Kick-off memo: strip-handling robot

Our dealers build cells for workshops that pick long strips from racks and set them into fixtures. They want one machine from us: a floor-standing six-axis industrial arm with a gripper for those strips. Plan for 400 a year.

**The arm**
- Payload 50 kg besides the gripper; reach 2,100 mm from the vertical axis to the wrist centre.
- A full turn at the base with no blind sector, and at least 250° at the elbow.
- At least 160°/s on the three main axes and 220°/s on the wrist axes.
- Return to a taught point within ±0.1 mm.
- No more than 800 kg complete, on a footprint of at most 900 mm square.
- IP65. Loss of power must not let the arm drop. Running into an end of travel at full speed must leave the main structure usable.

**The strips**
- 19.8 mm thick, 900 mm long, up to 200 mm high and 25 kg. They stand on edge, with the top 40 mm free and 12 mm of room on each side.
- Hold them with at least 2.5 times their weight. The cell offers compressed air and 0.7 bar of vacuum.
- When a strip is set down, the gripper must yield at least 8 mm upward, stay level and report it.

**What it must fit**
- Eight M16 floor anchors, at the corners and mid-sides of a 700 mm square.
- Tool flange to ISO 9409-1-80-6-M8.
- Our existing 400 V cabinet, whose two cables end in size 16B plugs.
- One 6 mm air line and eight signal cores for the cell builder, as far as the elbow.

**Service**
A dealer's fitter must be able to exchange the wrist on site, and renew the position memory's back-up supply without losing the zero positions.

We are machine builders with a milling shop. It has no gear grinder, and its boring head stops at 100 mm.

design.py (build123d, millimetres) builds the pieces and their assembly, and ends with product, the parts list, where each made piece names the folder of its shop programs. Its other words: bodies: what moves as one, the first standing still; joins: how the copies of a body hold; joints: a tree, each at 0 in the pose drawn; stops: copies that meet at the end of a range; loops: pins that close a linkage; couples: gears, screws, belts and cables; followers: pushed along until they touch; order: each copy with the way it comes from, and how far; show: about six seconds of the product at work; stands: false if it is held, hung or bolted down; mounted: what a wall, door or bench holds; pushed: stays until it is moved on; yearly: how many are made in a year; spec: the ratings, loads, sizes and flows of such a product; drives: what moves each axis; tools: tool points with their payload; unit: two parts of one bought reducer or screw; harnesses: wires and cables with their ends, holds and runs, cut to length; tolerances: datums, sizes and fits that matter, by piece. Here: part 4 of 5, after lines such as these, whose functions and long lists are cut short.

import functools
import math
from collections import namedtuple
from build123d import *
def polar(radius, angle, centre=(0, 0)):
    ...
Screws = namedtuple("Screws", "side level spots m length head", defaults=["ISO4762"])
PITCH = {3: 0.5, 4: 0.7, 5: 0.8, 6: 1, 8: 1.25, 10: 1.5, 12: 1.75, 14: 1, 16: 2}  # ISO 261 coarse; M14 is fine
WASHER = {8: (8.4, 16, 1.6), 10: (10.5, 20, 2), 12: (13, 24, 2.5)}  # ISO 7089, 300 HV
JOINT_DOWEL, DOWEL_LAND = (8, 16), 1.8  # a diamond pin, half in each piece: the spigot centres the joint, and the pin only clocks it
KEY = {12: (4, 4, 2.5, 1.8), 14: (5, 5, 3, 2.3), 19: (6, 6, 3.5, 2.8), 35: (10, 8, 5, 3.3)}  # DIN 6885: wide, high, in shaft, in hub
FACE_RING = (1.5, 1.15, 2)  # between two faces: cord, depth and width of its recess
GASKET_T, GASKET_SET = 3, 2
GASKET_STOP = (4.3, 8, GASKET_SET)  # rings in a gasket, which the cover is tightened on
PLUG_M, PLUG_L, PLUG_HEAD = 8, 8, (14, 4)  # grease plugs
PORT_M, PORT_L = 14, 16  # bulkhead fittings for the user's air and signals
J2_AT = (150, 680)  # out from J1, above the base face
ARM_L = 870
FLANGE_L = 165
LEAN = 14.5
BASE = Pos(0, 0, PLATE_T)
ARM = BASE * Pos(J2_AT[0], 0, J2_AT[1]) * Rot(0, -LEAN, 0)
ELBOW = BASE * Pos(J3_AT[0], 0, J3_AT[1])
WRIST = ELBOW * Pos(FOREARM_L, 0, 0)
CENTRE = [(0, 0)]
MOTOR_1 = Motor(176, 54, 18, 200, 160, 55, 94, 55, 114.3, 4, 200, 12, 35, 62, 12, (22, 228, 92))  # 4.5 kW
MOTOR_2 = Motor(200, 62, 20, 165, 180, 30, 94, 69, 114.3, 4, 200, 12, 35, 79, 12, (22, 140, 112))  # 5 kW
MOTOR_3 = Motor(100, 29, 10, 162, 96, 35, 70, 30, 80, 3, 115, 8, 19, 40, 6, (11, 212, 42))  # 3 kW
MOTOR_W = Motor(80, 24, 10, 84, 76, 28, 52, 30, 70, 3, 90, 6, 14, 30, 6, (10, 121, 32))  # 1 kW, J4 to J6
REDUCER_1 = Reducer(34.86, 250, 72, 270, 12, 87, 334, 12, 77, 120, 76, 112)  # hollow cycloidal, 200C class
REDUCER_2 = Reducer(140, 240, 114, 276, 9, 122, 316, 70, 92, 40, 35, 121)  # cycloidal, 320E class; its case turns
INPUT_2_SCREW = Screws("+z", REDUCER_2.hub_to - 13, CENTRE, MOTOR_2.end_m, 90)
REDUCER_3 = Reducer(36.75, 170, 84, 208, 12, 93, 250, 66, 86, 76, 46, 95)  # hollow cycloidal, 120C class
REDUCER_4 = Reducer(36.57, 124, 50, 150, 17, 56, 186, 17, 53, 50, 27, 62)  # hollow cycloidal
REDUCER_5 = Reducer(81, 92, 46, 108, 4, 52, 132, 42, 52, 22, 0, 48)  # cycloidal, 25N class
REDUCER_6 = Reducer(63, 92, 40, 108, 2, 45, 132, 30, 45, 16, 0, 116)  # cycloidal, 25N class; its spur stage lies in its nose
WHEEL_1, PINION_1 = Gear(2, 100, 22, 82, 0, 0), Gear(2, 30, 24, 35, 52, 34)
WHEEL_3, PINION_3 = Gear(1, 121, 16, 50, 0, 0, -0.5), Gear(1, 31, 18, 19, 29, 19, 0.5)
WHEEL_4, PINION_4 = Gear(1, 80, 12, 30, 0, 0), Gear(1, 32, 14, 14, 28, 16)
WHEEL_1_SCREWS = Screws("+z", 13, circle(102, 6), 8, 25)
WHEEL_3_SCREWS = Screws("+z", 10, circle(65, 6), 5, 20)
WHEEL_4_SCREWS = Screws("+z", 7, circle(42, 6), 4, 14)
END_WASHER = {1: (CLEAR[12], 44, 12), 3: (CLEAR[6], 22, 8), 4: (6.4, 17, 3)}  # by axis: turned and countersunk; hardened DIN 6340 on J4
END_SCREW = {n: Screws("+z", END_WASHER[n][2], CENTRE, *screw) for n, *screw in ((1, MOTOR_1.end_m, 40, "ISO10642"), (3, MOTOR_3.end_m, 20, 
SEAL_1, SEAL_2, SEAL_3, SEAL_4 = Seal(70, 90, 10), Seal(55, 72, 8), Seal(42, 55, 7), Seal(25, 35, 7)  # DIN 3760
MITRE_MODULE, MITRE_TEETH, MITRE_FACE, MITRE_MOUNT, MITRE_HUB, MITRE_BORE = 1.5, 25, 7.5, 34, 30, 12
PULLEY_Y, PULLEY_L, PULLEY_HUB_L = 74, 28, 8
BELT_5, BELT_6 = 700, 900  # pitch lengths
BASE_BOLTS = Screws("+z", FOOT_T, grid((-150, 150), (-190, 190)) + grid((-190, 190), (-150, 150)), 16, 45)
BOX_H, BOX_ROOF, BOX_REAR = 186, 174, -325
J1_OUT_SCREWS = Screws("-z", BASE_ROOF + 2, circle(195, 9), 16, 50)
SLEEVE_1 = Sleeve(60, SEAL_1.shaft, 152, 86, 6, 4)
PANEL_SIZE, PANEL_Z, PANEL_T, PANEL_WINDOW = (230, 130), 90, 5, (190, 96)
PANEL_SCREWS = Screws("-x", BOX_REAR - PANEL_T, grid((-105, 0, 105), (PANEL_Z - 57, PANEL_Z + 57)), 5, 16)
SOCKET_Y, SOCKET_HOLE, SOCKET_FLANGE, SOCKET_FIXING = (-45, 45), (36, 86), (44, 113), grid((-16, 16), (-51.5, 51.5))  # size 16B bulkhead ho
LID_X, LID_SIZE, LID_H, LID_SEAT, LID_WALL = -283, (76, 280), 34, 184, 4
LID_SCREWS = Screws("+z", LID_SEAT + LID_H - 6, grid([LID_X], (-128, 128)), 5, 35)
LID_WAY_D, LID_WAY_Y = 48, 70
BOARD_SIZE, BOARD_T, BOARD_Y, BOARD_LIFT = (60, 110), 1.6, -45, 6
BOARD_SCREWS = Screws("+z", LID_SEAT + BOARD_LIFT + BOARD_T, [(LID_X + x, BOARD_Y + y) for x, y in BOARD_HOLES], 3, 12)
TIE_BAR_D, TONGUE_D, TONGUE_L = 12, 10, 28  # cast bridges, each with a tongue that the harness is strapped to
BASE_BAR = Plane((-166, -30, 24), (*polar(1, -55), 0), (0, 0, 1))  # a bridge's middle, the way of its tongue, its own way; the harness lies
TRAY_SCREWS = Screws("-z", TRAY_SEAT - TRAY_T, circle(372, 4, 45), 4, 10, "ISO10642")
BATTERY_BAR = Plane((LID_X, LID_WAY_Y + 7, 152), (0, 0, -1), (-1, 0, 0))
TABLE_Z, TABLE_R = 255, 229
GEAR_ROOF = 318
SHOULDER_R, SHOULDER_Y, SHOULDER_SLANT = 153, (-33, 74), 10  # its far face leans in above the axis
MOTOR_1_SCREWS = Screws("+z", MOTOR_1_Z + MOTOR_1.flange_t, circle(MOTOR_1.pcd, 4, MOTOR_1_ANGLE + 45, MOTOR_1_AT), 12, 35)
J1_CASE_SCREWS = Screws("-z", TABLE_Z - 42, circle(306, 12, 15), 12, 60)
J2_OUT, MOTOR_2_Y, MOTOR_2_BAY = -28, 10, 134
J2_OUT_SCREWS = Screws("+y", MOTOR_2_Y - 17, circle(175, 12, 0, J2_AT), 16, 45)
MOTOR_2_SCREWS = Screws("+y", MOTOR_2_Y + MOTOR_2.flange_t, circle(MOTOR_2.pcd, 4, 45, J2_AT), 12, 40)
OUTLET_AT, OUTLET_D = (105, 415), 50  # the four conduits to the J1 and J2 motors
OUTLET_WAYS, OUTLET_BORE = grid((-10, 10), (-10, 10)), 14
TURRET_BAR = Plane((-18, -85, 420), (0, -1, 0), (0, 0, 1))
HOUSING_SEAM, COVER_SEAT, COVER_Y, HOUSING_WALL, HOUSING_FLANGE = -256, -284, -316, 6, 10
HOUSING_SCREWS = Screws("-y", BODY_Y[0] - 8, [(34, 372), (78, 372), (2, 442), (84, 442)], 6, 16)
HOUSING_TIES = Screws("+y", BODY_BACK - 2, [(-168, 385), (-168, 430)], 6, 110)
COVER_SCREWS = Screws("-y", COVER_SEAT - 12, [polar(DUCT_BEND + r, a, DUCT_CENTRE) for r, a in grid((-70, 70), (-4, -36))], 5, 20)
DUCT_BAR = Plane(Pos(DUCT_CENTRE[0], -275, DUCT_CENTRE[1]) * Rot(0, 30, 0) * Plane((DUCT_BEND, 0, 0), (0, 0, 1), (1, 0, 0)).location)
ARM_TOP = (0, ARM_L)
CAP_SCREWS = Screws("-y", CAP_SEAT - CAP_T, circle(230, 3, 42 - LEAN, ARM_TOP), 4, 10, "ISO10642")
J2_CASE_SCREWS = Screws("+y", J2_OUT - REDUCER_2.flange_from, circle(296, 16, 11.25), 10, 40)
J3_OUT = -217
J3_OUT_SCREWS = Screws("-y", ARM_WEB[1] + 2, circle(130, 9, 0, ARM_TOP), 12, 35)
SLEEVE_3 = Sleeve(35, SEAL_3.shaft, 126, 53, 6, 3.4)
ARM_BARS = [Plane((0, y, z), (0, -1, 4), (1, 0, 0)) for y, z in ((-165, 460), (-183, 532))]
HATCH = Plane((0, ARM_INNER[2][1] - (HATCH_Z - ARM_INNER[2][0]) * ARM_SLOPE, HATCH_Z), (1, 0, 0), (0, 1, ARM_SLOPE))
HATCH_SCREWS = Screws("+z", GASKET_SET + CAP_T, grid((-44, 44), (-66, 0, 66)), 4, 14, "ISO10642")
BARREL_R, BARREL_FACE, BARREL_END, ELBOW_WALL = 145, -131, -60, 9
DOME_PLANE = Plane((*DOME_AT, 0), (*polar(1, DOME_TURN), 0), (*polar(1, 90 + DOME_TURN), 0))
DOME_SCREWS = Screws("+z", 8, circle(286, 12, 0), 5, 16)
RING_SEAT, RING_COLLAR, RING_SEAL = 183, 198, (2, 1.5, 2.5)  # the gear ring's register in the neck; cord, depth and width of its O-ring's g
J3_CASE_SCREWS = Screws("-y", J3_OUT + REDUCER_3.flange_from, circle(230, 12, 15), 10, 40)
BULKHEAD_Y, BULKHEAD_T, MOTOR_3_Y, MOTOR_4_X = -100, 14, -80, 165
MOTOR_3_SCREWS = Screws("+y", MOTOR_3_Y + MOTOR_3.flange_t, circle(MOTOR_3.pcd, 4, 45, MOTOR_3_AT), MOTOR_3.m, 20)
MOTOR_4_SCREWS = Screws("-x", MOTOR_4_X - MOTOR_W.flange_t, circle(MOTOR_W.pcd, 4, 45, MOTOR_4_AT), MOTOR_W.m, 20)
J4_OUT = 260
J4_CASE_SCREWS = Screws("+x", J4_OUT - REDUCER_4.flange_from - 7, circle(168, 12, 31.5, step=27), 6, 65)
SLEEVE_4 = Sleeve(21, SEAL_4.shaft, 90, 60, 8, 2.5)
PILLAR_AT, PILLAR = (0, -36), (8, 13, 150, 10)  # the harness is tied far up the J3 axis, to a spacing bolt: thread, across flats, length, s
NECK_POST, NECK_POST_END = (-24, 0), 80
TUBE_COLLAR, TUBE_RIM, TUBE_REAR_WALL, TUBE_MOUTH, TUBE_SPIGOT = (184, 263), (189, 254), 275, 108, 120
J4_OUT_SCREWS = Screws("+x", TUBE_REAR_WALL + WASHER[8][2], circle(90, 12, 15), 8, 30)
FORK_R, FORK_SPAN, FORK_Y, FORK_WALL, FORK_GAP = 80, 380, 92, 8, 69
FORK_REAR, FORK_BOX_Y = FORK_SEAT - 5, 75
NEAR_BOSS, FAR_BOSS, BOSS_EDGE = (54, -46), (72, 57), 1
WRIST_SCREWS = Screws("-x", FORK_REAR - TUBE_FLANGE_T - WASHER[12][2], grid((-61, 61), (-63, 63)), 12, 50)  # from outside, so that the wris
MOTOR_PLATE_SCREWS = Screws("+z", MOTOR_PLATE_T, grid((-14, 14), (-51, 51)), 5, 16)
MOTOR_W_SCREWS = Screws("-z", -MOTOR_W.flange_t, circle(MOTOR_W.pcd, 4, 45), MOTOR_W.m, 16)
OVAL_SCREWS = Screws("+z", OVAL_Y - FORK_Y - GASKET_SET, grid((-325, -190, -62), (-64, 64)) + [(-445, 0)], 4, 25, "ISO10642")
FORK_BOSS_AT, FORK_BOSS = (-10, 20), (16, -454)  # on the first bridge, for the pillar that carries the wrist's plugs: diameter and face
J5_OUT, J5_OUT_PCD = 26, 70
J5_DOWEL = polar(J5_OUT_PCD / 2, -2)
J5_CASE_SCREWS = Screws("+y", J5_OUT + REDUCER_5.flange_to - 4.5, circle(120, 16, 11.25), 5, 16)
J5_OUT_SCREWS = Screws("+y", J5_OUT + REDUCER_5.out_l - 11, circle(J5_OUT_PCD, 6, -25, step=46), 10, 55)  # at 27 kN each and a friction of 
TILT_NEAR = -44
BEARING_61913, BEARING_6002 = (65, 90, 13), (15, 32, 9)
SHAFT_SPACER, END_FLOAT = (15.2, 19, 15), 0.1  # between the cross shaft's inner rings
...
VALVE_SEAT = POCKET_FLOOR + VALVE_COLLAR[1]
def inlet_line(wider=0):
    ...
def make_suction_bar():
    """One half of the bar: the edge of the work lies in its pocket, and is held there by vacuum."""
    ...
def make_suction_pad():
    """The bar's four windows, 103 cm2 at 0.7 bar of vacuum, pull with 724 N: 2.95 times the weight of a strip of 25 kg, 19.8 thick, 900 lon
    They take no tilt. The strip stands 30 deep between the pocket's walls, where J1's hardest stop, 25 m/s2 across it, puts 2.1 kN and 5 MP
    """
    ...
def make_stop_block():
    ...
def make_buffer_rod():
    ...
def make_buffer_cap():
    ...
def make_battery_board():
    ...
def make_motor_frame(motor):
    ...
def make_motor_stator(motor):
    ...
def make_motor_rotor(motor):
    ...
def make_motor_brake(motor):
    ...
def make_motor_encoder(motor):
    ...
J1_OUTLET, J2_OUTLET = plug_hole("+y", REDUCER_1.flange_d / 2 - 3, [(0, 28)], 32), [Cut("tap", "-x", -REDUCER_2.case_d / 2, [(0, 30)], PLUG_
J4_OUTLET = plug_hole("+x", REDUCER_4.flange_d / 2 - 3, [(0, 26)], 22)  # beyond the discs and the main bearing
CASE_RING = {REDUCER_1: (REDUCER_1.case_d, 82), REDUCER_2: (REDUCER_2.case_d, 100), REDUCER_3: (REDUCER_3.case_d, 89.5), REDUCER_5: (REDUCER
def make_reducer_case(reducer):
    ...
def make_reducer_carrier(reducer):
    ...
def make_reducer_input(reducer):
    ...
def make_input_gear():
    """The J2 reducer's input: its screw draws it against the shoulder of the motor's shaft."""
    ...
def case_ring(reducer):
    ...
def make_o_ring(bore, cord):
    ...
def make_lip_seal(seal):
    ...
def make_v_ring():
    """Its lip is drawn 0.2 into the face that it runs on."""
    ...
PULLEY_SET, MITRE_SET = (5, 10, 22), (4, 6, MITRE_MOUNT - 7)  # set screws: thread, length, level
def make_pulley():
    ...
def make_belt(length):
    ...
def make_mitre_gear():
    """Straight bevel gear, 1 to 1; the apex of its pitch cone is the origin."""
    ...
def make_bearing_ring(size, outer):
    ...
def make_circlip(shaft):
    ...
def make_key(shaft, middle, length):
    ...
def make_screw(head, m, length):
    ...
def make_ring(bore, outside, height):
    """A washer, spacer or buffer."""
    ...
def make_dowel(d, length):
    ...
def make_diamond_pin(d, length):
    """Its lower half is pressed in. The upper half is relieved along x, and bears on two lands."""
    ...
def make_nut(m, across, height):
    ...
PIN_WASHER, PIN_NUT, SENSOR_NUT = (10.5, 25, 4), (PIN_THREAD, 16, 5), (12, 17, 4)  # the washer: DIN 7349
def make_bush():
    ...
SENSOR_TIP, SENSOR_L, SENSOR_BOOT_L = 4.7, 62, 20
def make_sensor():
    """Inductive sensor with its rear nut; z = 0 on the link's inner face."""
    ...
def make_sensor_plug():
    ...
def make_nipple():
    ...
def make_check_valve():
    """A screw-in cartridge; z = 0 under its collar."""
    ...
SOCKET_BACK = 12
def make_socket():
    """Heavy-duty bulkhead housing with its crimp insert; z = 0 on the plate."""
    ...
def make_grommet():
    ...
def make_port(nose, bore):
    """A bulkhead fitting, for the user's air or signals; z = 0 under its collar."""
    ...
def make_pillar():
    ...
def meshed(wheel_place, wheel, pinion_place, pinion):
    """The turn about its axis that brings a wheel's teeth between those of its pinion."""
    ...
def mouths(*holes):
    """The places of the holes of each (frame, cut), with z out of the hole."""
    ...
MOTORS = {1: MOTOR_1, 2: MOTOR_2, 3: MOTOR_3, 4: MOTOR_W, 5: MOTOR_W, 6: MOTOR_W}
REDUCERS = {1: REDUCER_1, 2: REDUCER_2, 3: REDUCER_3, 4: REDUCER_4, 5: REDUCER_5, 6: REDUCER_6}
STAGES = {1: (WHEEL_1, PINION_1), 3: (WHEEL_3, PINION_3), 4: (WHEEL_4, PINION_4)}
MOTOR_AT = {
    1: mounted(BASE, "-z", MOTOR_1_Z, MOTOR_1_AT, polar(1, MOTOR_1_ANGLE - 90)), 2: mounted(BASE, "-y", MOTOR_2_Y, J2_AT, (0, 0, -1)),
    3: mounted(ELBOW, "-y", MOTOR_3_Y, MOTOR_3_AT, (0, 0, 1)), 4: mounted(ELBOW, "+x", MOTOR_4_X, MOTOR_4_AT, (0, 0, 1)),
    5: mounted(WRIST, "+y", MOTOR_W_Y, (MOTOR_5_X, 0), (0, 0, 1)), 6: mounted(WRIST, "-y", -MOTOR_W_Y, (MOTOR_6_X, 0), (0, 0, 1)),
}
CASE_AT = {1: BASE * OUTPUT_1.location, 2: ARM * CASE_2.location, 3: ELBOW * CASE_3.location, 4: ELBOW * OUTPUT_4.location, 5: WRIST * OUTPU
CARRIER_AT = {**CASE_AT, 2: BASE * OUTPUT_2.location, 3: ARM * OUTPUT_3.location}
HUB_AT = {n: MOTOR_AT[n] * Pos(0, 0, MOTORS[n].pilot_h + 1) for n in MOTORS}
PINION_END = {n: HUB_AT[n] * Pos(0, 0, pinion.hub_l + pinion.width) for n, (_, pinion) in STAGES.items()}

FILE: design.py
INPUT_AT = {**CARRIER_AT, **{n: CASE_AT[n] * meshed(CASE_AT[n], wheel, MOTOR_AT[n], pinion) for n, (wheel, pinion) in STAGES.items()}}
WHEEL_AT = {n: INPUT_AT[n] * Pos(0, 0, REDUCERS[n].hub_to) for n in STAGES}
SEAL_AT = {1: BASE * facing("-z", GEAR_ROOF + SEAL_1.width + 2).location, 2: BASE * facing("-y", J2_OUT + SEAL_2.width + 2, J2_AT).location,
           3: ELBOW * facing("-y", BULKHEAD_Y + SEAL_3.width + 1).location, 4: ELBOW * facing("+x", RING_SEAT - SEAL_4.width - 1).location}
CROSS_SHAFT = WRIST * facing("-y").location * Rot(0, 0, 180 / MITRE_TEETH)
MITRES = [CROSS_SHAFT, WRIST * facing("-z").location]
PULLEYS = [HUB_AT[5], INPUT_AT[5] * Pos(0, 0, PULLEY_Y - J5_OUT), HUB_AT[6], CROSS_SHAFT * Pos(0, 0, PULLEY_Y)]
BELT_Y = PULLEY_Y + (PULLEY_HUB_L + PULLEY_L) / 2
OVALS = [WRIST * facing(side, int(side[0] + "1") * (FORK_Y + GASKET_SET)).location for side in ("-y", "+y")]
LINKS = [WRIST * facing("+x", x, pin).location * Rot(0, 0, LINK_ANGLE) for pin in LOWER_PINS for x in (LINK_X, -LINK_X - LINK_T)]
PINS = [pin for pair in zip(UPPER_PINS, LOWER_PINS) for pin in pair]
SENSOR = LINKS[1] * facing("-z", LINK_T, (SENSOR_AT, 0)).location
BUFFER = WRIST * Pos(0, BUFFER_Y, BRACKET_TOP)
BARS = [WRIST * Pos(0, 0, BAR_TOP) * Rot(0, 0, angle) for angle in (0, 180)]
EARTHS = mouths((BASE, PANEL_EARTH), (BASE, BASE_EARTH), (ARM, ARM_EARTH), (BASE, TURRET_EARTH))
PORTS = mouths((BASE, PANEL_PORTS), (ELBOW, ELBOW_PORTS))  # air and signals at the base, and again under the elbow
GREASE = {1: mouths((BASE, J1_INLET[0]), (CASE_AT[1], J1_OUTLET[0])), 2: mouths((ARM, J2_INLET[0]), (CASE_AT[2], J2_OUTLET[0])), 3: mouths((ELBOW, J3_INLET[0]), (ARM, J3_OUTLET[0])),
          4: mouths((ELBOW, J4_INLET[0]), (CASE_AT[4], J4_OUTLET[0])), 6: mouths((WRIST, J6_PORTS[0]))}
DOWEL_SEATS = [(ARM, "+y", J3_OUT, J3_DOWEL, ARM_TOP), (ELBOW, "-x", J4_OUT, J4_DOWEL, (0, 0)), (WRIST, "+x", FORK_REAR, WRIST_DOWEL, (0, 0)), (WRIST, "+y", J5_OUT, J5_DOWEL, (0, 0))]
DOWELS = [frame * Plane(point(side, level, spot), point(side, 0, spot) - point(side, 0, axis), facing(side).z_dir).offset(-JOINT_DOWEL[1] / 2).location  # each relieved toward its joint's axis
          for frame, side, level, spot, axis in DOWEL_SEATS]
BUMPERS = [BASE * seat for seat in J1_SEATS] + [ARM * seat for seat in bumper_seats(STOP_2)]
J3_BUMPERS = [ARM * seat for seat in bumper_seats(STOP_3)]
PILLARS = [ELBOW * facing("+y", MOTOR_3_Y, PILLAR_AT).location, WRIST * facing("-x", FORK_BOSS[1], FORK_BOSS_AT).location]
FACE_RINGS = {  # the joint face, with z into the ring's recess, and the ring's bore
    f"{name} O-ring": (place, round(seat) + 1) for name, place, seat in (
        *[(f"J{n} motor", MOTOR_AT[n], MOTORS[n].pilot_d) for n in SEAL_AT],
        *[(f"J{n + 1} output", CARRIER_AT[n + 1] * Rot(180, 0, 0), d) for n, d in enumerate((SLEEVE_1.collar_d, SEAL_2.d, SLEEVE_3.collar_d, SLEEVE_4.collar_d))],
        ("J4", CASE_AT[4] * Pos(0, 0, REDUCER_4.flange_to), REDUCER_4.case_d), ("Wrist", WRIST * facing("+x", FORK_REAR).location, TUBE_SPIGOT))}


def face_ring(name):
    place, bore = FACE_RINGS[name]
    return place * Pos(0, 0, FACE_RING[1] / 2) * make_o_ring(bore, FACE_RING[0])


def pin_ends(x):
    return [WRIST * facing(side, int(side[0] + "1") * x, pin).location for pin in PINS for side in ("+x", "-x")]


def on_key(shaft, screw):
    """A set screw whose tip bears on a shaft's key."""
    m, length, level = screw
    return Screws("+x", shaft / 2 - KEY[shaft][2] + KEY[shaft][1] + length, [(0, level)], m, length, "ISO4026")

# Screws are of grade 12.9, and tightened as 8.8 where they bear on or thread into aluminium.
FASTENERS = {
    "Base bolt": ([BASE], BASE_BOLTS), "Panel screw": ([BASE], PANEL_SCREWS), "Socket screw": ([BASE], SOCKET_SCREWS), "Earth screw": (EARTHS, EARTH_SCREW), "Lid screw": ([BASE], LID_SCREWS), "Board screw": ([BASE], BOARD_SCREWS),
    "J1 output screw": ([BASE], J1_OUT_SCREWS), "J1 case screw": ([BASE], J1_CASE_SCREWS), "J1 motor screw": ([BASE], MOTOR_1_SCREWS), "J1 gear screw": ([WHEEL_AT[1]], WHEEL_1_SCREWS),
    "J2 output screw": ([BASE], J2_OUT_SCREWS), "J2 case screw": ([ARM], J2_CASE_SCREWS), "J2 motor screw": ([BASE], MOTOR_2_SCREWS), "J2 input screw": ([INPUT_AT[2]], INPUT_2_SCREW),
    "J3 output screw": ([ARM], J3_OUT_SCREWS), "J3 case screw": ([ELBOW], J3_CASE_SCREWS), "J3 motor screw": ([ELBOW], MOTOR_3_SCREWS), "J3 gear screw": ([WHEEL_AT[3]], WHEEL_3_SCREWS),
    "J4 output screw": ([ELBOW], J4_OUT_SCREWS), "J4 case screw": ([ELBOW], J4_CASE_SCREWS), "J4 motor screw": ([ELBOW], MOTOR_4_SCREWS), "J4 gear screw": ([WHEEL_AT[4]], WHEEL_4_SCREWS),
    "J5 output screw": ([WRIST], J5_OUT_SCREWS), "J5 case screw": ([WRIST], J5_CASE_SCREWS), "J6 output screw": ([WRIST], J6_OUT_SCREWS), "J6 case screw": ([WRIST], J6_CASE_SCREWS),
    **{f"J{n} {name} screw": ([MOTOR_AT[n]], screws) for n in (5, 6) for name, screws in (("motor", MOTOR_W_SCREWS), ("plate", MOTOR_PLATE_SCREWS))},
    **{f"J{n} pinion screw": ([PINION_END[n]], END_SCREW[n]) for n in STAGES},
    **{f"J{n} grease plug": (places, Screws("+z", 0, CENTRE, PLUG_M, PLUG_L, "taper" if n == 2 else "plug")) for n, places in GREASE.items()}, "Hatch screw": ([ARM * HATCH.location], HATCH_SCREWS),
    "Housing screw": ([BASE], HOUSING_SCREWS), "Housing long screw": ([BASE], HOUSING_TIES), "Curved cover screw": ([BASE], COVER_SCREWS), "Cap screw": ([ARM], CAP_SCREWS), "Tray screw": ([BASE], TRAY_SCREWS),
    "Dome screw": ([ELBOW * DOME_PLANE.location], DOME_SCREWS), "Wrist screw": ([WRIST], WRIST_SCREWS), "Oval cover screw": (OVALS, OVAL_SCREWS), "Trunnion screw": ([WRIST], TRUNNION_SCREWS),
    "Pulley set screw": (PULLEYS, on_key(MOTOR_W.shaft_d, PULLEY_SET)), "Mitre set screw": (MITRES, on_key(MITRE_BORE, MITRE_SET)),
    "Tool screw": ([WRIST], TOOL_SCREWS), "Pinch screw": (LINKS, PINCH_SCREWS), "Bar screw": ([WRIST], BAR_SCREWS), "Block screw": ([WRIST * BLOCK], BLOCK_SCREW), "Buffer screw": ([BUFFER * Pos(0, 0, BUFFER_H)], BUFFER_SCREW),
}


def fitted(name):
    frames, screws = FASTENERS[name]
    return [frame * facing(screws.side, screws.level, spot).location * make_screw(screws.head, screws.m, screws.length) for frame in frames for spot in screws.spots]


def washers(name):
    (frame,), screws = FASTENERS[name]
    return copies([frame * facing(screws.side, screws.level, spot).offset(-WASHER[screws.m][2]).location for spot in screws.spots], make_ring(*WASHER[screws.m]))


def copies(places, piece):
    return [place * piece for place in places]


if __name__ == "__main__":
    wrist_motors = [MOTOR_AT[n] for n in (4, 5, 6)]
    shaft_bearings = [WRIST * TRUNNION.offset(level).location for level in SHAFT_BEARINGS]
    assembly = Compound(children=[
        BASE * make_floor_plate(),  # Floor plate-1
        BASE * make_base(),  # Base-1
        BASE * TRAY.location * make_harness_tray(),  # Harness tray-1
        BASE * Pos(*STOP_PIVOT) * Rot(STOP_SWING, 0, 0) * make_stop_pin(),  # J1 stop pin-1
        BASE * Pos(*STOP_PIVOT) * facing("+x", -STOP_DOWEL[1] / 2).location * make_dowel(*STOP_DOWEL),  # Stop dowel-1
        *copies(PORTS[::2], make_port(12, 6)),  # Air union
        *copies(PORTS[1::2], make_port(14, 11)),  # User socket
        BASE * PANEL.location * make_connector_plate(),  # Connector plate-1
        *copies([BASE * facing("-x", BOX_REAR - PANEL_T, (y, PANEL_Z)).location for y in SOCKET_Y], make_socket()),  # Cabinet socket
        BASE * LID * make_battery_lid(),  # Battery lid-1
        BASE * LID * Pos(0, BOARD_Y, BOARD_LIFT) * make_battery_board(),  # Battery board-1
        *copies([BASE * Pos(*spot, LID_SEAT) for spot in BOARD_SCREWS.spots], make_ring(3.2, 6, BOARD_LIFT)),  # Board spacer
        BASE * make_turret(),  # Turret-1
        BASE * facing("+y", SHOULDER_Y[1], OUTLET_AT).location * make_grommet(),  # Grommet-1
        BASE * make_cable_housing(),  # Cable housing-1
        BASE * make_curved_cover(),  # Curved cover-1
        ARM * make_lower_arm(),  # Lower arm-1
        ARM * CAP.location * make_elbow_cap(),  # Elbow cap-1
        ARM * HATCH.location * make_arm_hatch(),  # Arm hatch-1
        ARM * HATCH.location * make_hatch_gasket(),  # Hatch gasket-1
        *copies(BUMPERS, make_bumper(BUMPER)),  # Bumper
        *copies(J3_BUMPERS, make_bumper(BUMPER_3)),  # J3 bumper
        BASE * facing("+y", HOUSING_SEAM, J2_AT).location * make_v_ring(),  # J2 V-ring seal-1
        *copies(DOWELS, make_diamond_pin(*JOINT_DOWEL)),  # Joint dowel
        *copies(PILLARS, make_pillar()),  # Tie pillar
        ELBOW * make_elbow_housing(),  # Elbow housing-1
        ELBOW * DOME_PLANE.location * make_elbow_dome(),  # Elbow dome-1
        ELBOW * RING.location * make_gear_ring(),  # Gear ring-1
        ELBOW * RING.offset(RING_SEAL[1] / 2).location * make_ring_seal(ring_seal_line()),  # Neck O-ring-1
        ELBOW * make_forearm_tube(),  # Forearm tube-1
        WRIST * make_wrist_fork(),  # Wrist fork-1
        *copies(OVALS, make_oval_cover()),  # Oval cover
        *copies([place * Pos(0, 0, -GASKET_SET) for place in OVALS], make_oval_gasket()),  # Oval gasket
        *copies([place * Pos(*spot, -GASKET_SET) for place in OVALS for spot in OVAL_SCREWS.spots] + [ARM * HATCH.location * Pos(*spot) for spot in HATCH_SCREWS.spots], make_ring(*GASKET_STOP)),  # Gasket stop
        WRIST * make_tilt_body(),  # Tilt body-1
        WRIST * make_tool_flange(),  # Tool flange-1
        MOTOR_AT[1] * make_motor_frame(MOTOR_1),  # J1 motor frame-1
        MOTOR_AT[1] * make_motor_stator(MOTOR_1),  # J1 motor stator-1
        MOTOR_AT[1] * make_motor_rotor(MOTOR_1),  # J1 motor rotor-1
        MOTOR_AT[1] * make_motor_brake(MOTOR_1),  # J1 motor brake-1
        MOTOR_AT[1] * make_motor_encoder(MOTOR_1),  # J1 motor encoder-1
        MOTOR_AT[2] * make_motor_frame(MOTOR_2),  # J2 motor frame-1
        MOTOR_AT[2] * make_motor_stator(MOTOR_2),  # J2 motor stator-1
        MOTOR_AT[2] * make_motor_rotor(MOTOR_2),  # J2 motor rotor-1
        MOTOR_AT[2] * make_motor_brake(MOTOR_2),  # J2 motor brake-1
        MOTOR_AT[2] * make_motor_encoder(MOTOR_2),  # J2 motor encoder-1
        MOTOR_AT[3] * make_motor_frame(MOTOR_3),  # J3 motor frame-1
        MOTOR_AT[3] * make_motor_stator(MOTOR_3),  # J3 motor stator-1
        MOTOR_AT[3] * make_motor_rotor(MOTOR_3),  # J3 motor rotor-1
        MOTOR_AT[3] * make_motor_brake(MOTOR_3),  # J3 motor brake-1
        MOTOR_AT[3] * make_motor_encoder(MOTOR_3),  # J3 motor encoder-1
        *copies(wrist_motors, make_motor_frame(MOTOR_W)),  # Wrist motor frame
        *copies(wrist_motors, make_motor_stator(MOTOR_W)),  # Wrist motor stator
        *copies(wrist_motors, make_motor_rotor(MOTOR_W)),  # Wrist motor rotor
        *copies(wrist_motors, make_motor_brake(MOTOR_W)),  # Wrist motor brake
        *copies(wrist_motors, make_motor_encoder(MOTOR_W)),  # Wrist motor encoder
        CASE_AT[1] * make_reducer_case(REDUCER_1),  # J1 reducer case-1
        CARRIER_AT[1] * make_reducer_carrier(REDUCER_1),  # J1 reducer carrier-1
        INPUT_AT[1] * make_reducer_input(REDUCER_1),  # J1 reducer input-1
        CASE_AT[1] * Pos(0, 0, CASE_RING[REDUCER_1][1]) * make_o_ring(*case_ring(REDUCER_1)),  # J1 O-ring-1
        SEAL_AT[1] * make_lip_seal(SEAL_1),  # J1 lip seal-1
        CARRIER_AT[1] * make_cable_sleeve(SLEEVE_1),  # J1 cable sleeve-1
        WHEEL_AT[1] * make_centre_gear(WHEEL_1, WHEEL_1_SCREWS),  # J1 centre gear-1
        HUB_AT[1] * make_pinion(PINION_1),  # J1 pinion-1
        PINION_END[1] * make_pinion_washer(1),  # J1 pinion washer-1
        CASE_AT[2] * make_reducer_case(REDUCER_2),  # J2 reducer case-1
        CARRIER_AT[2] * make_reducer_carrier(REDUCER_2),  # J2 reducer carrier-1
        INPUT_AT[2] * make_input_gear(),  # J2 reducer input-1
        CASE_AT[2] * Pos(0, 0, CASE_RING[REDUCER_2][1]) * make_o_ring(*case_ring(REDUCER_2)),  # J2 O-ring-1
        SEAL_AT[2] * make_lip_seal(SEAL_2),  # J2 lip seal-1
        CASE_AT[3] * make_reducer_case(REDUCER_3),  # J3 reducer case-1
        CARRIER_AT[3] * make_reducer_carrier(REDUCER_3),  # J3 reducer carrier-1
        INPUT_AT[3] * make_reducer_input(REDUCER_3),  # J3 reducer input-1
        CASE_AT[3] * Pos(0, 0, CASE_RING[REDUCER_3][1]) * make_o_ring(*case_ring(REDUCER_3)),  # J3 O-ring-1
        SEAL_AT[3] * make_lip_seal(SEAL_3),  # J3 lip seal-1
        CARRIER_AT[3] * make_cable_sleeve(SLEEVE_3),  # J3 cable sleeve-1
        WHEEL_AT[3] * make_centre_gear(WHEEL_3, WHEEL_3_SCREWS),  # J3 centre gear-1
        HUB_AT[3] * make_pinion(PINION_3),  # J3 pinion-1
        PINION_END[3] * make_pinion_washer(3),  # J3 pinion washer-1
        CASE_AT[4] * make_reducer_case(REDUCER_4),  # J4 reducer case-1
        CARRIER_AT[4] * make_reducer_carrier(REDUCER_4),  # J4 reducer carrier-1
        INPUT_AT[4] * make_reducer_input(REDUCER_4),  # J4 reducer input-1
        SEAL_AT[4] * make_lip_seal(SEAL_4),  # J4 lip seal-1
        CARRIER_AT[4] * make_cable_sleeve(SLEEVE_4),  # J4 cable sleeve-1
        WHEEL_AT[4] * make_centre_gear(WHEEL_4, WHEEL_4_SCREWS),  # J4 centre gear-1
        HUB_AT[4] * make_pinion(PINION_4),  # J4 pinion-1
        PINION_END[4] * make_ring(*END_WASHER[4]),  # J4 pinion washer-1
        CASE_AT[5] * make_reducer_case(REDUCER_5),  # J5 reducer case-1
        CARRIER_AT[5] * make_reducer_carrier(REDUCER_5),  # J5 reducer carrier-1
        INPUT_AT[5] * make_reducer_input(REDUCER_5),  # J5 reducer input-1
        CASE_AT[5] * Pos(0, 0, CASE_RING[REDUCER_5][1]) * make_o_ring(*case_ring(REDUCER_5)),  # J5 O-ring-1
        CASE_AT[6] * make_reducer_case(REDUCER_6),  # J6 reducer case-1
        CARRIER_AT[6] * make_reducer_carrier(REDUCER_6),  # J6 reducer carrier-1
        INPUT_AT[6] * make_reducer_input(REDUCER_6),  # J6 reducer input-1
        CASE_AT[6] * Pos(0, 0, CASE_RING[REDUCER_6][1]) * make_o_ring(*case_ring(REDUCER_6)),  # J6 O-ring-1
        *copies([MOTOR_AT[5], MOTOR_AT[6]], make_motor_plate()),  # Motor plate
        *copies(PULLEYS, make_pulley()),  # Pulley
        WRIST * facing("+y", BELT_Y).location * make_belt(BELT_5),  # J5 belt-1
        WRIST * facing("-y", -BELT_Y).location * make_belt(BELT_6),  # J6 belt-1
        WRIST * TRUNNION.location * make_trunnion(),  # Trunnion-1
        WRIST * facing("+y", NEAR_BOSS[1] - TILT_SEAL.width).location * make_lip_seal(TILT_SEAL),  # J5 lip seal-1
        WRIST * TRUNNION.offset(TRUNNION_FLANGE[1]).location * make_bearing_ring(BEARING_61913, False),  # Tilt bearing inner-1
        WRIST * TRUNNION.offset(TRUNNION_FLANGE[1]).location * make_bearing_ring(BEARING_61913, True),  # Tilt bearing outer-1
        WRIST * TRUNNION.offset(TRUNNION_GROOVE).location * make_circlip(BEARING_61913[0]),  # Trunnion circlip-1
        CROSS_SHAFT * make_cross_shaft(),  # Cross shaft-1
        *copies(shaft_bearings, make_bearing_ring(BEARING_6002, False)),  # Shaft bearing inner
        *copies(shaft_bearings, make_bearing_ring(BEARING_6002, True)),  # Shaft bearing outer
        shaft_bearings[0] * Pos(0, 0, BEARING_6002[2]) * make_ring(*SHAFT_SPACER),  # Shaft spacer-1
        CROSS_SHAFT * Pos(0, 0, SHAFT_GROOVE) * make_circlip(BEARING_6002[0]),  # Shaft circlip-1
        CROSS_SHAFT * Pos(0, 0, SHAFT_KEYS[0][1]) * make_key(*SHAFT_KEYS[0]),  # Mitre key-1
        CROSS_SHAFT * Pos(0, 0, SHAFT_KEYS[1][1]) * make_key(*SHAFT_KEYS[1]),  # Pulley key-1
        *copies(MITRES, make_mitre_gear()),  # Mitre gear
        WRIST * make_tool_adapter(),  # Tool adapter-1
        WRIST * Pos(*DOWEL_AT, 8 - FLANGE_L - DOWEL_L) * make_dowel(FLANGE_DOWEL, DOWEL_L),  # Tool dowel-1
        WRIST * make_tool_bracket(),  # Tool bracket-1
        *copies(LINKS, make_link()),  # Link
        *copies([WRIST * facing("+x", 0, pin).location for pin in PINS], make_link_pin()),  # Link pin
        *copies(pin_ends(TOOL_W / 2), make_bush()),  # Bush
        *copies(pin_ends(PIN_HALF), make_ring(*PIN_WASHER)),  # Pin washer
        *copies(pin_ends(PIN_HALF + PIN_WASHER[2]), make_nut(*PIN_NUT)),  # Pin nut
        WRIST * make_bar_carrier(),  # Bar carrier-1
        *copies(BARS, make_suction_bar()),  # Suction bar
        *copies([bar * Pos(0, BAR_POCKET[0] / 2, POCKET_FLOOR - PAD_T) for bar in BARS], make_suction_pad()),  # Suction pad
        *copies([bar * Pos(0, 0, -RING_SEAL[1] / 2) for bar in BARS], make_ring_seal(inlet_line())),  # Inlet O-ring
        *copies([bar * facing("-z", VALVE_SEAT, spot).location for bar in BARS for spot in VALVES], make_check_valve()),  # Check valve
        BARS[0] * facing("+y", 0, (0, CROSSOVER_Z)).location * make_o_ring(*CROSSOVER_RING),  # Crossover O-ring-1
        WRIST * BLOCK * make_stop_block(),  # Stop block-1
        WRIST * Pos(0, BUFFER_Y, CARRIER_TOP) * make_buffer_rod(),  # Buffer rod-1
        BUFFER * make_ring(ROD_D + 0.5, BUFFER_D, BUFFER_H),  # Buffer-1
        BUFFER * Pos(0, 0, BUFFER_H) * make_buffer_cap(),  # Buffer cap-1
        WRIST * Pos(*NIPPLE_AT, CARRIER_TOP) * make_nipple(),  # Vacuum nipple-1
        SENSOR * make_sensor(),  # Float sensor-1
        SENSOR * Pos(0, 0, -SENSOR_NUT[2]) * make_nut(*SENSOR_NUT),  # Sensor nut-1
        SENSOR * Pos(0, 0, SENSOR_L - SENSOR_TIP) * make_sensor_plug(),  # Sensor boot-1
        *copies(EARTHS, make_ring(*LOCK_WASHER)),  # Earth lock washer
        face_ring("J1 motor O-ring"),  # J1 motor O-ring-1
        face_ring("J2 motor O-ring"),  # J2 motor O-ring-1
        face_ring("J3 motor O-ring"),  # J3 motor O-ring-1
        face_ring("J4 motor O-ring"),  # J4 motor O-ring-1
        face_ring("J1 output O-ring"),  # J1 output O-ring-1
        face_ring("J2 output O-ring"),  # J2 output O-ring-1
        face_ring("J3 output O-ring"),  # J3 output O-ring-1
        face_ring("J4 output O-ring"),  # J4 output O-ring-1
        face_ring("J4 O-ring"),  # J4 O-ring-1
        face_ring("Wrist O-ring"),  # Wrist O-ring-1
        *fitted("Base bolt"),  # Base bolt
        *fitted("Panel screw"),  # Panel screw
        *fitted("Socket screw"),  # Socket screw
        *fitted("Earth screw"),  # Earth screw
        *fitted("Lid screw"),  # Lid screw
        *fitted("Board screw"),  # Board screw
        *fitted("J1 output screw"),  # J1 output screw
        *fitted("J1 case screw"),  # J1 case screw
        *fitted("J1 motor screw"),  # J1 motor screw
        *fitted("J1 gear screw"),  # J1 gear screw
        *fitted("J2 output screw"),  # J2 output screw
        *fitted("J2 case screw"),  # J2 case screw
        *fitted("J2 motor screw"),  # J2 motor screw
        *fitted("J2 input screw"),  # J2 input screw
        *fitted("J3 output screw"),  # J3 output screw
        *fitted("J3 case screw"),  # J3 case screw
        *fitted("J3 motor screw"),  # J3 motor screw
        *fitted("J3 gear screw"),  # J3 gear screw
        *fitted("J4 output screw"),  # J4 output screw
        *washers("J4 output screw"),  # J4 output washer

        *fitted("J4 case screw"),  # J4 case screw
        *fitted("J4 motor screw"),  # J4 motor screw
        *fitted("J4 gear screw"),  # J4 gear screw
        *fitted("J5 output screw"),  # J5 output screw
        *fitted("J5 case screw"),  # J5 case screw
        *fitted("J6 output screw"),  # J6 output screw
        *fitted("J6 case screw"),  # J6 case screw
        *fitted("J5 motor screw"),  # J5 motor screw
        *fitted("J5 plate screw"),  # J5 plate screw
        *fitted("J6 motor screw"),  # J6 motor screw
        *fitted("J6 plate screw"),  # J6 plate screw
        *fitted("J1 pinion screw"),  # J1 pinion screw
        *fitted("J3 pinion screw"),  # J3 pinion screw
        *fitted("J4 pinion screw"),  # J4 pinion screw
        *fitted("J1 grease plug"),  # J1 grease plug
        *fitted("J2 grease plug"),  # J2 grease plug
        *fitted("J3 grease plug"),  # J3 grease plug
        *fitted("J4 grease plug"),  # J4 grease plug
        *fitted("J6 grease plug"),  # J6 grease plug
        *fitted("Housing screw"),  # Housing screw
        *fitted("Housing long screw"),  # Housing long screw
        *fitted("Curved cover screw"),  # Curved cover screw
        *fitted("Cap screw"),  # Cap screw
        *fitted("Tray screw"),  # Tray screw
        *fitted("Hatch screw"),  # Hatch screw
        *fitted("Dome screw"),  # Dome screw
        *fitted("Wrist screw"),  # Wrist screw
        *washers("Wrist screw"),  # Wrist washer
        *fitted("Oval cover screw"),  # Oval cover screw
        *fitted("Trunnion screw"),  # Trunnion screw
        *fitted("Pulley set screw"),  # Pulley set screw
        *fitted("Mitre set screw"),  # Mitre set screw
        *fitted("Tool screw"),  # Tool screw
        *fitted("Pinch screw"),  # Pinch screw
        *fitted("Bar screw"),  # Bar screw
        *fitted("Block screw"),  # Block screw
        *fitted("Buffer screw"),  # Buffer screw
    ])


# ================================================================ the product
ORANGE, RED = "#c46f10 paint", "#8a1a1c paint"
IRON, CAST_AL, BAR_AL, GEAR_STEEL = "ductile iron", "aluminium A356", "aluminium 6061-T6", "case-hardening steel 16MnCr5"  # the four A356 links are solution treated and aged to T6
MOTOR_PARTS = {"frame": (0.24, "aluminium", ORANGE), "stator": (0.4, "copper", "copper"), "rotor": (0.21, "steel", "bright steel"), "brake": (0.13, "steel", ORANGE), "encoder": (0.02, "aluminium", ORANGE)}
MOTOR_DATA = {"J1 motor": (MOTOR_1, "4.5 kW, 21.5 N m", 26000), "J2 motor": (MOTOR_2, "5 kW, 23.9 N m", 31000), "J3 motor": (MOTOR_3, "3 kW, 9.55 N m", 9500), "Wrist motor": (MOTOR_W, "1 kW, 3.2 N m", 3400)}
# The reducers have the ratings of their catalogue class; their cases and hole patterns are made to the robot maker's drawing.
REDUCER_DATA = {1: ("hollow, 200C class, 1960 N m", (19000, 30000, 5500)), 2: ("320E class, 3136 N m", (11000, 31900, 1400)), 3: ("hollow, 120C class, 1176 N m", (7500, 11000, 1900)),
                4: ("hollow, 265 N m, tilting moment 2000 N m", (3900, 4000, 600)), 5: ("sealed and greased, 25N class, 245 N m", (1200, 2400, 170)), 6: ("sealed and greased, 25N class with input shaft, 245 N m", (2500, 2200, 200))}


def threads(cuts):
    return [{"male": False, "d": c.d, "pitch": PITCH[c.d], "from": p.origin, "to": p.origin - p.z_dir * c.depth} for c in cuts if c.kind == "tap" for p in [facing(c.side, c.level, s) for s in c.spots]]


def thread(male, d, pitch, start, end):
    return {"male": male, "d": d, "pitch": pitch, "from": [0, 0, start], "to": [0, 0, end]}


def made(name, material, finish, **more):
    return {name: {"folder": name.lower().replace(" ", "_"), "material": material, "finish": finish, **more}}


def bought(name, material, finish, grams, **more):
    return {"bought": name, "material": material, "finish": finish, "grams": grams, **more}


def rubber_ring(bore, cord):
    return {"bought": f"ORING {bore}x{cord}", "material": "rubber NBR"}


def fastener(name, screws):
    if screws.head in ("plug", "taper"):
        seal, grams = ("sealing collar", 7) if screws.head == "plug" else ("self-sealing taper thread", 3)
        return bought(f"grease plug M{screws.m} with {seal}", "steel", "zinc steel", grams, threads=[thread(True, screws.m, PITCH[screws.m], 0, -screws.length)])
    sprayed = name in ("Base bolt", "Cap screw", "Oval cover screw", "Curved cover screw", "Dome screw", "Lid screw", "Hatch screw", "Wrist screw")
    return {"bought": f"{screws.head} M{screws.m}x{screws.length}", "finish": ORANGE if sprayed else "blackened steel"}


def each(*names, count=None):
    """All copies of those pieces."""
    def number(name):
        return count or (len(FASTENERS[name][0]) * len(FASTENERS[name][1].spots) if name in FASTENERS else 1)
    return [f"{name}-{k + 1}" for name in names for k in range(number(name))]


def motor(n, *parts):
    return [f"J{n} motor {part}-1" if n < 4 else f"Wrist motor {part}-{n - 3}" for part in parts or MOTOR_PARTS]


def motor_fixed(n):
    return motor(n, "frame", "stator", "brake", "encoder") + each(f"J{n} motor screw")


def reducer(n):
    return each(*(f"J{n} reducer {part}" for part in ("case", "carrier", "input") if (n, part) != (2, "input")))


def at(frame, *place):
    return (frame * Pos(*place)).position if place else frame.position


def way(frame, side):
    return Plane(frame * facing(side).location).z_dir


def put(names, side, travel, frame=Location()):
    return {"put": [names] if isinstance(names, str) else names, "from": way(frame, side), "travel": travel}


def screw_in(name, index=0):
    frames, screws = FASTENERS[name]
    count = len(screws.spots)
    return put(each(name)[index * count:(index + 1) * count], screws.side, screws.length + 5, frames[index])


def lead_in(name, path, names=None):
    """Screws that have no straight way in from outside; path gives each one's moves from its place outward."""
    return [{"put": [copy], "path": path(*spot)} for copy, spot in zip(names or each(name), FASTENERS[name][1].spots)]


def beside_tube(y, z):
    """The wrist screws are turned with a socket and a torque wrench: the tube's collar stands 320 behind them."""
    return [[-55, 0, 0], [0, 3 * y, 3 * z]]


def grease_plugs(n):
    return [screw_in(f"J{n} grease plug", k) for k in range(len(GREASE[n]))]


def group(name, first, *steps):
    return {"group": name, "steps": [{"put": first}, *steps]}


def o_ring(n):
    return {"put": [f"J{n} O-ring-1"], "from": way(CASE_AT[n], "-z" if n == 5 else "+z"), "travel": 100}


def lay_ring(name, side="-z", travel=20):
    return put(f"{name} O-ring-1", side, travel, FACE_RINGS[f"{name} O-ring"][0])


def earth_point(k, travel=12):
    return [put(f"Earth {name}-{k + 1}", "+z", travel, EARTHS[k]) for name in ("lock washer", "screw")]


def bumpers(name, places, first=1):
    return [put(f"{name}-{k}", "+z", 15, place) for k, place in enumerate(places, first)]


def geared_reducer(n):
    return group(f"J{n} reducer", reducer(n), *[o_ring(n)] * (REDUCERS[n] in CASE_RING), *([put(f"J{n} centre gear-1", "+z", 40, WHEEL_AT[n]), screw_in(f"J{n} gear screw")] if n in STAGES else []))


def geared_motor(n):
    return group(f"J{n} motor", motor(n), lay_ring(f"J{n} motor", "+z", 70), put(f"J{n} pinion-1", "+z", 70, MOTOR_AT[n]), put(f"J{n} pinion washer-1", "+z", 20, MOTOR_AT[n]), screw_in(f"J{n} pinion screw"))


def belt_motor(n):
    return group(f"J{n} motor", motor(n), put(f"Motor plate-{n - 4}", "+z", 40, MOTOR_AT[n]), screw_in(f"J{n} motor screw"))


def belt_drive(n):
    """A wrist motor goes in on its plate; both pulleys and the belt follow."""
    first = 2 * (n - 5)
    return [put(f"@J{n} motor", "+z", 180, MOTOR_AT[n]), screw_in(f"J{n} plate screw"),
            put([f"Pulley-{first + 1}", f"Pulley-{first + 2}"], "+z", 40, MOTOR_AT[n]), screw_in("Pulley set screw", first), screw_in("Pulley set screw", first + 1), {"put": [f"J{n} belt-1"], "in_place": "wound"}]


X, Y, Z = [1, 0, 0], [0, 1, 0], [0, 0, 1]
RATIO = {n: REDUCERS[n].ratio for n in REDUCERS}
FLOAT = LINK_ANGLE - math.degrees(math.asin((BRACKET_T / 2 + BLOCK_SIZE[2] + CARRIER_T / 2) / LINK_L))
POSE = {1: 0, 2: -LEAN, 3: 90 + LEAN, 4: 0, 5: 90, 6: 0}
AXES = [  # number, on, moves, at, axis
    (1, "base", "turret", at(BASE, 0, 0, TABLE_Z), Z), (2, "turret", "lower arm", at(ARM, 0, ARM_FLANGE_SEAT, 0), Y), (3, "lower arm", "elbow", at(ELBOW, 0, BARREL_FACE, 0), Y),
    (4, "elbow", "forearm", at(CASE_AT[4]), X), (5, "forearm", "tilt body", at(CASE_AT[5]), Y), (6, "tilt body", "flange", at(CASE_AT[6]), Z),
]
SHAFTS = [  # what spins inside the drives: body, on, at, axis
    ("J1 input", "turret", at(WHEEL_AT[1]), Z), ("J1 rotor", "turret", at(MOTOR_AT[1]), Z), ("J2 rotor", "turret", at(MOTOR_AT[2]), Y),
    ("J3 input", "elbow", at(WHEEL_AT[3]), Y), ("J3 rotor", "elbow", at(MOTOR_AT[3]), Y), ("J4 input", "elbow", at(WHEEL_AT[4]), X), ("J4 rotor", "elbow", at(MOTOR_AT[4]), X),
    ("J5 input", "forearm", at(PULLEYS[1]), Y), ("J5 rotor", "forearm", at(MOTOR_AT[5]), Y),
    ("J6 input", "tilt body", at(CASE_AT[6], 0, 0, REDUCER_6.case_to), Z), ("J6 cross shaft", "tilt body", at(WRIST, 0, TILT_NEAR, 0), Y), ("J6 rotor", "forearm", at(MOTOR_AT[6]), Y),
]


GASKET_STOPS = each("Gasket stop", count=len(OVALS) * len(OVAL_SCREWS.spots))
HATCH_STOPS = each("Gasket stop", count=len(GASKET_STOPS) + len(HATCH_SCREWS.spots))[len(GASKET_STOPS):]
J4_WASHERS, WRIST_WASHERS = each("J4 output washer", count=len(J4_OUT_SCREWS.spots)), each("Wrist washer", count=len(WRIST_SCREWS.spots))


def oval_cover(k):
    count = len(OVAL_SCREWS.spots)
    return [*[put(names, "+z", 20, OVALS[k]) for names in (f"Oval gasket-{k + 1}", GASKET_STOPS[k * count:(k + 1) * count], f"Oval cover-{k + 1}")], screw_in("Oval cover screw", k)]


def link_pair(k):
    return [f"{name}-{k * count + i + 1}" for name, count in (("Link", 2), ("Link pin", 2), ("Pinch screw", 4), ("Pin washer", 4), ("Pin nut", 4)) for i in range(count)]


def pin_side(name, k):
    return each(name, count=8)[k::2]


# Supply, all from the controller's cabinet through the two sockets on the base:
#   400 V three-phase from six amplifiers: J1 11 A, J2 12 A, J3 7.2 A, J4 to J6 2.8 A each (three times that for seconds), on U, V, W and PE; their fuses are in the cabinet
#   earth: 4 mm2 from the power insert's own PE contact, which makes first and breaks last, to a welded splice; from there to each motor's PE contact,
#     and to a screw each on connector plate, base, turret and lower arm; elbow and forearm are earthed through their motors
#   24 V for the six brakes, an output each: J1 and J2 1.3 A, J3 0.8 A, J4 to J6 0.4 A; the stop buttons cut amplifiers and brake outputs, and the springs close the brakes
#   5 V, 0.1 A, serial data and the battery's 3.6 V for each encoder: three twisted pairs in one screened cable; each screen has a pin at both ends, and is earthed in the cabinet
#   the 3.6 V come from the battery board in a screened cable, whose cores are crimped with the encoder cables' in the signal insert's 0.37 mm2 contacts; a diode and a resistor limit a short to 36 mA a cell
#   the user's hose and four screened signal pairs, from the connector plate to the underside of the elbow; the cell's dress pack goes on from there to the gripper's float sensor (24 V, 15 mA)
#     and, through an ejector with a non-return valve, to its nipple
# Whatever lies in one bundle with the phases is insulated for 600 V.
MOTOR_WIRES = {1: ("AWG14", 11, 1.3), 2: ("AWG14", 12, 1.3), 3: ("AWG16", 7.2, 0.8), 4: ("AWG20", 2.8, 0.4), 5: ("AWG20", 2.8, 0.4), 6: ("AWG20", 2.8, 0.4)}  # size, motor and brake amps
WIRE, SCREENED, WRIST_AXES = "flex PTFE 600 V", "screened twisted-pair torsion robot cable PTFE 600 V", (5, 6)


def motor_plugs(n):
    beside, behind, out = MOTORS[n].sockets
    kinds = ("M23 6", "M12 8") if n < 3 else ("Mini-Fit 2x3", "Micro-Fit 2x4")  # the round ones have back shells that seal on their conduits
    part = "frame" if behind < MOTORS[n].body_l else "brake" if behind < MOTORS[n].body_l + MOTORS[n].brake_l else "encoder"
    return {f"{name}{n}": {"on": motor(n, part)[0], "by": kind, "at": at(MOTOR_AT[n], side * beside, -out, -behind), "out": way(MOTOR_AT[n], "-y"), "row": way(MOTOR_AT[n], "+x"), "fitted_in_place": n < 3, "keyed": f"label J{n}, and the lead's length"}
            for name, kind, side in zip(("motor", "encoder"), kinds, (1, -1))}


WRIST_PLUGS = {"power5": ("Mini-Fit 2x3", 12.3, 135), "power6": ("Mini-Fit 2x3", 12.3, 45), "signal5": ("Micro-Fit 2x4", 11, 225), "signal6": ("Micro-Fit 2x4", 11, 315)}  # round the pillar; each passes the J4 sleeve
WRIST_PLUG_LEVEL = 66


def wrist_plugs(side):
    """One half of the four plug pairs on the fork's pillar, which come out of the tube with the wrist."""
    return {name: {"on": "Tie pillar-2", "by": kind, "at": at(place, out, 0, WRIST_PLUG_LEVEL), "out": way(place, side), "row": way(place, "+y"), "keyed": f"label J{name[-1]}", **({"mates": f"Arm harness.{name}"} if side == "-z" else {})}
            for name, (kind, out, angle) in WRIST_PLUGS.items() for place in [PILLARS[1] * Rot(0, 0, angle)]}


# One axis at one place. Power: U, V, PE, brake, brake and W, the order of the 5 + PE servo insert. Data: the plug and the first of seven pins.
Pins = namedtuple("Pins", "power data")


def base_pins(n):
    u, v, w, *brake = (f"power.{5 * n - 4 + k}" for k in range(5))
    return Pins([u, v, "earth.1", *brake, w], ("signal", 7 * n - 6))


def wrist_pins(n):
    return Pins([f"power{n}.{k + 1}" for k in range(6)], (f"signal{n}", 1))


def motor_pins(n):
    return Pins([f"motor{n}.{pin}" for pin in (1, 2, "PE" if n < 3 else 3, 4, 5, 6)], (f"encoder{n}", 1))


def axis_wires(n, start, end):
    size, amps, brake_amps = MOTOR_WIRES[n]
    u, v, w = ((f"{phase}{n}", f"{size} {WIRE} {colour}", amps) for phase, colour in zip("UVW", ("red", "white", "black")))
    wires = [u, v, ("PE", f"{size} {WIRE} green-yellow", 0), (f"BRAKE{n}", f"AWG24 {WIRE} yellow", brake_amps), (f"BRAKE{n}_0V", f"AWG24 {WIRE} blue", brake_amps), w]
    return [[net, first, second, wire, load] for (net, wire, load), first, second in zip(wires, start.power, end.power)]


def encoder_cable(n, start, end):
    cores = ((f"E{n}_5V", "red", 0.1), (f"E{n}_0V", "black", 0.1), (f"E{n}_DATA+", "blue", 0.02), (f"E{n}_DATA-", "violet", 0.02), (f"E{n}_SCREEN", "drain", 0), (f"BAT{n}", "orange", 0.001), ("GND", "grey", 0.001))
    return {"kind": f"3x2x0.14 {SCREENED}", "d": 3.8, "from": start.data[0], "to": end.data[0],
            "cores": [[net, str(start.data[1] + k), str(end.data[1] + k), colour, amps] for k, (net, colour, amps) in enumerate(cores)]}


def behind_port(k):
    return {"at": at(PORTS[k], 0, 0, -PORT_L), "out": way(PORTS[k], "-z")}


def breakout(frame, place, along):
    return {"at": at(frame, *place), "along": at(frame, *along) - at(frame)}


def tie(copy, frame, bridge, bundle):
    return {"tie": copy, **breakout(frame * bridge.location, (TONGUE_L - 9, (TIE_BAR_D + bundle) / 2, 0), X)}


def via(frame, *places):
    return [at(frame, *place) for place in places]


def braided(*run):
    return {"via": list(run), "cover": "braid"}


ARM_LEGS = [(n, base_pins(n), wrist_pins(n) if n in WRIST_AXES else motor_pins(n)) for n in MOTORS]
WRIST_LEGS = [(n, wrist_pins(n), motor_pins(n)) for n in WRIST_AXES]
# The leads cross J1, J3 and J4 in loops round the axes, which wind up and let out like clock springs. A slack braid keeps them together, and takes the chafe.
J1_LOOP = [(*polar(146 - 3.6 * k, 225 + 45 * k), 18) for k in range(16)] + [(*polar(r, angle), z) for r, angle, z in ((84, 225, 28), (68, 275, 52), (42, 325, 90), (15, 0, 135))]
J3_LOOP = [(x, -266, z) for k in range(10) for x, z in [polar(112 - 5 * k, 45 * k - 45, ARM_TOP)]]
J4_COIL = [(312, 18, 0), (342, 0, 48), *[(352 + 10 * k, *polar(56, 180 + 90 * k)) for k in range(6)], (418, 52, 0), (452, 0, 38)]
EARTH_LUGS = {"plate earth": [0, 1, 0], "base earth": [-0.6, 0.8, 0], "arm earth": way(ARM, "-z"), "turret earth": X}  # the way each wire leaves
CONDUITS = {  # from the grommet to the J1 and J2 motors: its hole, length and way
    "motor2": (OUTLET_WAYS[3], 160, [(128, 115, 432), (165, 148, 465)]), "encoder2": (OUTLET_WAYS[1], 165, [(98, 115, 437), (120, 148, 480)]),
    "motor1": (OUTLET_WAYS[2], 380, [(115, 160, 410), (85, 235, 500), (30, 240, 572)]), "encoder1": (OUTLET_WAYS[0], 400, [(85, 160, 410), (30, 240, 490), (-25, 238, 570)])}
COLOURS = ("white", "brown", "green", "yellow", "grey", "pink", "blue", "red", "black", "violet", "grey-pink", "red-blue")  # DIN 47100
BATTERY_CABLE = {"kind": "6x2x0.14 screened twisted-pair cable PTFE 600 V", "from": "battery", "to": "signal",
                 "cores": [[net, str(2 * n - 1 + k), str(7 * n - 1 + k), COLOURS[2 * n - 2 + k], 0.001] for n in MOTORS for k, net in enumerate((f"BAT{n}", "GND"))] + [["SCREEN", "13", "43", "drain", 0]]}
USER_CABLE = {"kind": f"4x2x0.14 {SCREENED}", "d": 4.1, "from": "user in", "to": "user out",
              "cores": [[f"USER{k}", str(k), str(k), colour, 0.5] for k, colour in enumerate(COLOURS[:8], 1)] + [["USER_SCREEN", "9", "9", "drain", 0]]}
# The ties are closed with each axis in the middle of its range, so that the harness twists as far one way as the other.
ARM_HARNESS = {
    "name": "Arm harness", "after": each("J4 output screw")[-1],
    "ends": {
        **{name: {"on": "Connector plate-1", "drawn": f"Cabinet socket-{k + 1}", "by": f"heavy-duty {poles}", "amps": amps, "at": at(BASE, BOX_REAR - PANEL_T + SOCKET_BACK, SOCKET_Y[k], PANEL_Z), "out": X, "keyed": "pins for power, sleeves for signals"}
           for k, (name, poles, amps) in enumerate((("power", 40, 16), ("signal", 72, 10)))},
        "earth": {"by": "splice", **breakout(BASE, (-285, 0, 14), X)},
        **{name: {"on": f"Earth screw-{k + 1}", "by": f"ring M{EARTH_SCREW.m}", "at": at(EARTHS[k], 0, 0, EARTH_SCREW.level), "out": out, "row": way(EARTHS[k], "+z")} for k, (name, out) in enumerate(EARTH_LUGS.items())},
        "air in": {"on": "Air union-1", "by": "fitting", **behind_port(0)}, "user in": {"on": "Connector plate-1", "drawn": "User socket-1", "by": "M12 12", **behind_port(1)},
        "air out": {"on": "Air union-2", "by": "fitting", **behind_port(2)}, "user out": {"on": "Elbow housing-1", "drawn": "User socket-2", "by": "M12 12", **behind_port(3)},
        "battery": {"board": "Battery board-1", "ref": "J1"}, **wrist_plugs("+z"),
        **{name: end for n in MOTORS if n not in WRIST_AXES for name, end in motor_plugs(n).items()},
    },
    "holds": {
        "box": breakout(BASE, (-205, 0, 34), X), "base": tie("Base-1", BASE, BASE_BAR, 20), "turret": tie("Turret-1", BASE, TURRET_BAR, 20), "battery lead": tie("Base-1", BASE, BATTERY_BAR, 6),
        "fan": breakout(BASE, (OUTLET_AT[0], -20, OUTLET_AT[1]), Y),
        **{f"{end} outlet": {"by": "Grommet-1", **breakout(BASE, (OUTLET_AT[0] + x, SHOULDER_Y[1] - 6, OUTLET_AT[1] + z), Y)} for end, ((x, z), _, _) in CONDUITS.items()},
        "duct": tie("Cable housing-1", BASE, DUCT_BAR, 17), "arm foot": tie("Lower arm-1", ARM, ARM_BARS[0], 17), "arm head": tie("Lower arm-1", ARM, ARM_BARS[1], 17),
        "elbow": {"tie": "Tie pillar-1", **breakout(ELBOW, (0, MOTOR_3_Y + PILLAR[2] - 12, PILLAR_AT[1] + 16), Y)}, "dome": breakout(ELBOW, (0, 90, -20), Y),
        "pillar foot": {"tie": "Tie pillar-1", **breakout(ELBOW, (0, -22, PILLAR_AT[1] - 12), Y)}, "neck": {"tie": "Elbow housing-1", **breakout(ELBOW, (NECK_POST_END + 8, NECK_POST[0] + 11, 0), X)},
        "coil": {"tie": "Tie pillar-2", **breakout(PILLARS[1], (0, -12, PILLAR[2] - 6), Z)},
    },
    "runs": [
        # The five leads to the connector plate have service loops, by which it comes out 150 mm.
        *[braided(end, 340, *via(BASE, (-272, side * 50, 105), (-244, side * 85, 116), (-234, side * 100, 75), (-268, side * 75, 36), (-272, side * 25, 30), (-240, side * 3, 34)), "box") for end, side in (("power", -1), ("signal", 1))],
        ["air in", 340, *via(BASE, (-266, -6, 62), (-232, -12, 98), (-262, -18, 135), (-296, -22, 95), (-268, -12, 45)), "box"],
        ["user in", 340, *via(BASE, (-264, 4, 88), (-234, 10, 118), (-262, 16, 148), (-292, 20, 105), (-264, 10, 48)), "box"],
        ["plate earth", 310, *via(BASE, (-305, 25, 130), (-270, 40, 155), (-234, 36, 128), (-252, 24, 65)), "box"], ["earth", 90, "box"],
        ["turret earth", 150, *via(BASE, (-70, -68, 407), (-35, -58, 414), (-8, -66, 420)), "turret"],
        ["base earth", 75, *via(BASE, (LID_X + 6, LID_WAY_Y - 9, 181), (LID_X, LID_WAY_Y - 4, 158)), "battery lead"], ["arm earth", 240, *via(ARM, (-16, -242, 725), (-14, -218, 630)), "arm head"],
        braided("battery", 100, *via(BASE, (LID_X, LID_WAY_Y - 22, 190), (LID_X, LID_WAY_Y - 4, 165)), "battery lead", 190, *via(BASE, (-290, 68, 85), (-275, 40, 55)), "box"),
        braided("box", 79, "base", 2180, *via(BASE, *J1_LOOP, (0, 0, 190), (0, 0, 345), (0, -32, 412)), "turret"),
        braided("turret", 245, *via(BASE, (45, -152, 410), (100, -100, 412)), "fan"),
        *[run for end, (_, length, places) in CONDUITS.items() for run in (["fan", 90, f"{end} outlet"], {"via": [f"{end} outlet", length, *via(BASE, *places), end], "cover": "conduit 10"})],
        braided("turret", 300, *via(BASE, (10, -200, 406), (55, -275, 432)), "duct", 720, *via(BASE, (142, -288, 610), (150, -250, 680)), *via(ARM, (0, -200, 80), (0, -190, 200), (0, -165, 340)), "arm foot", 75, "arm head"),
        braided("arm head", 1360, *via(ARM, (5, -245, 690), *J3_LOOP, (38, -268, ARM_L + 38), (8, -258, ARM_L + 22), (0, -220, ARM_L)), *via(ELBOW, (0, -90, 0)), "elbow", 32, "dome"),
        *[braided("dome", length, *via(ELBOW, *places), end) for end, length, places in (
            ("motor3", 230, [(-2, 135, 5), (-15, 145, 65), (-55, 138, 95)]), ("encoder3", 205, [(4, 130, 5), (-8, 132, 60), (-40, 130, 88)]),
            ("motor4", 240, [(25, 135, 5), (35, 115, 70), (40, 72, 92)]), ("encoder4", 215, [(32, 130, 0), (50, 122, 52), (48, 92, 80)]))],
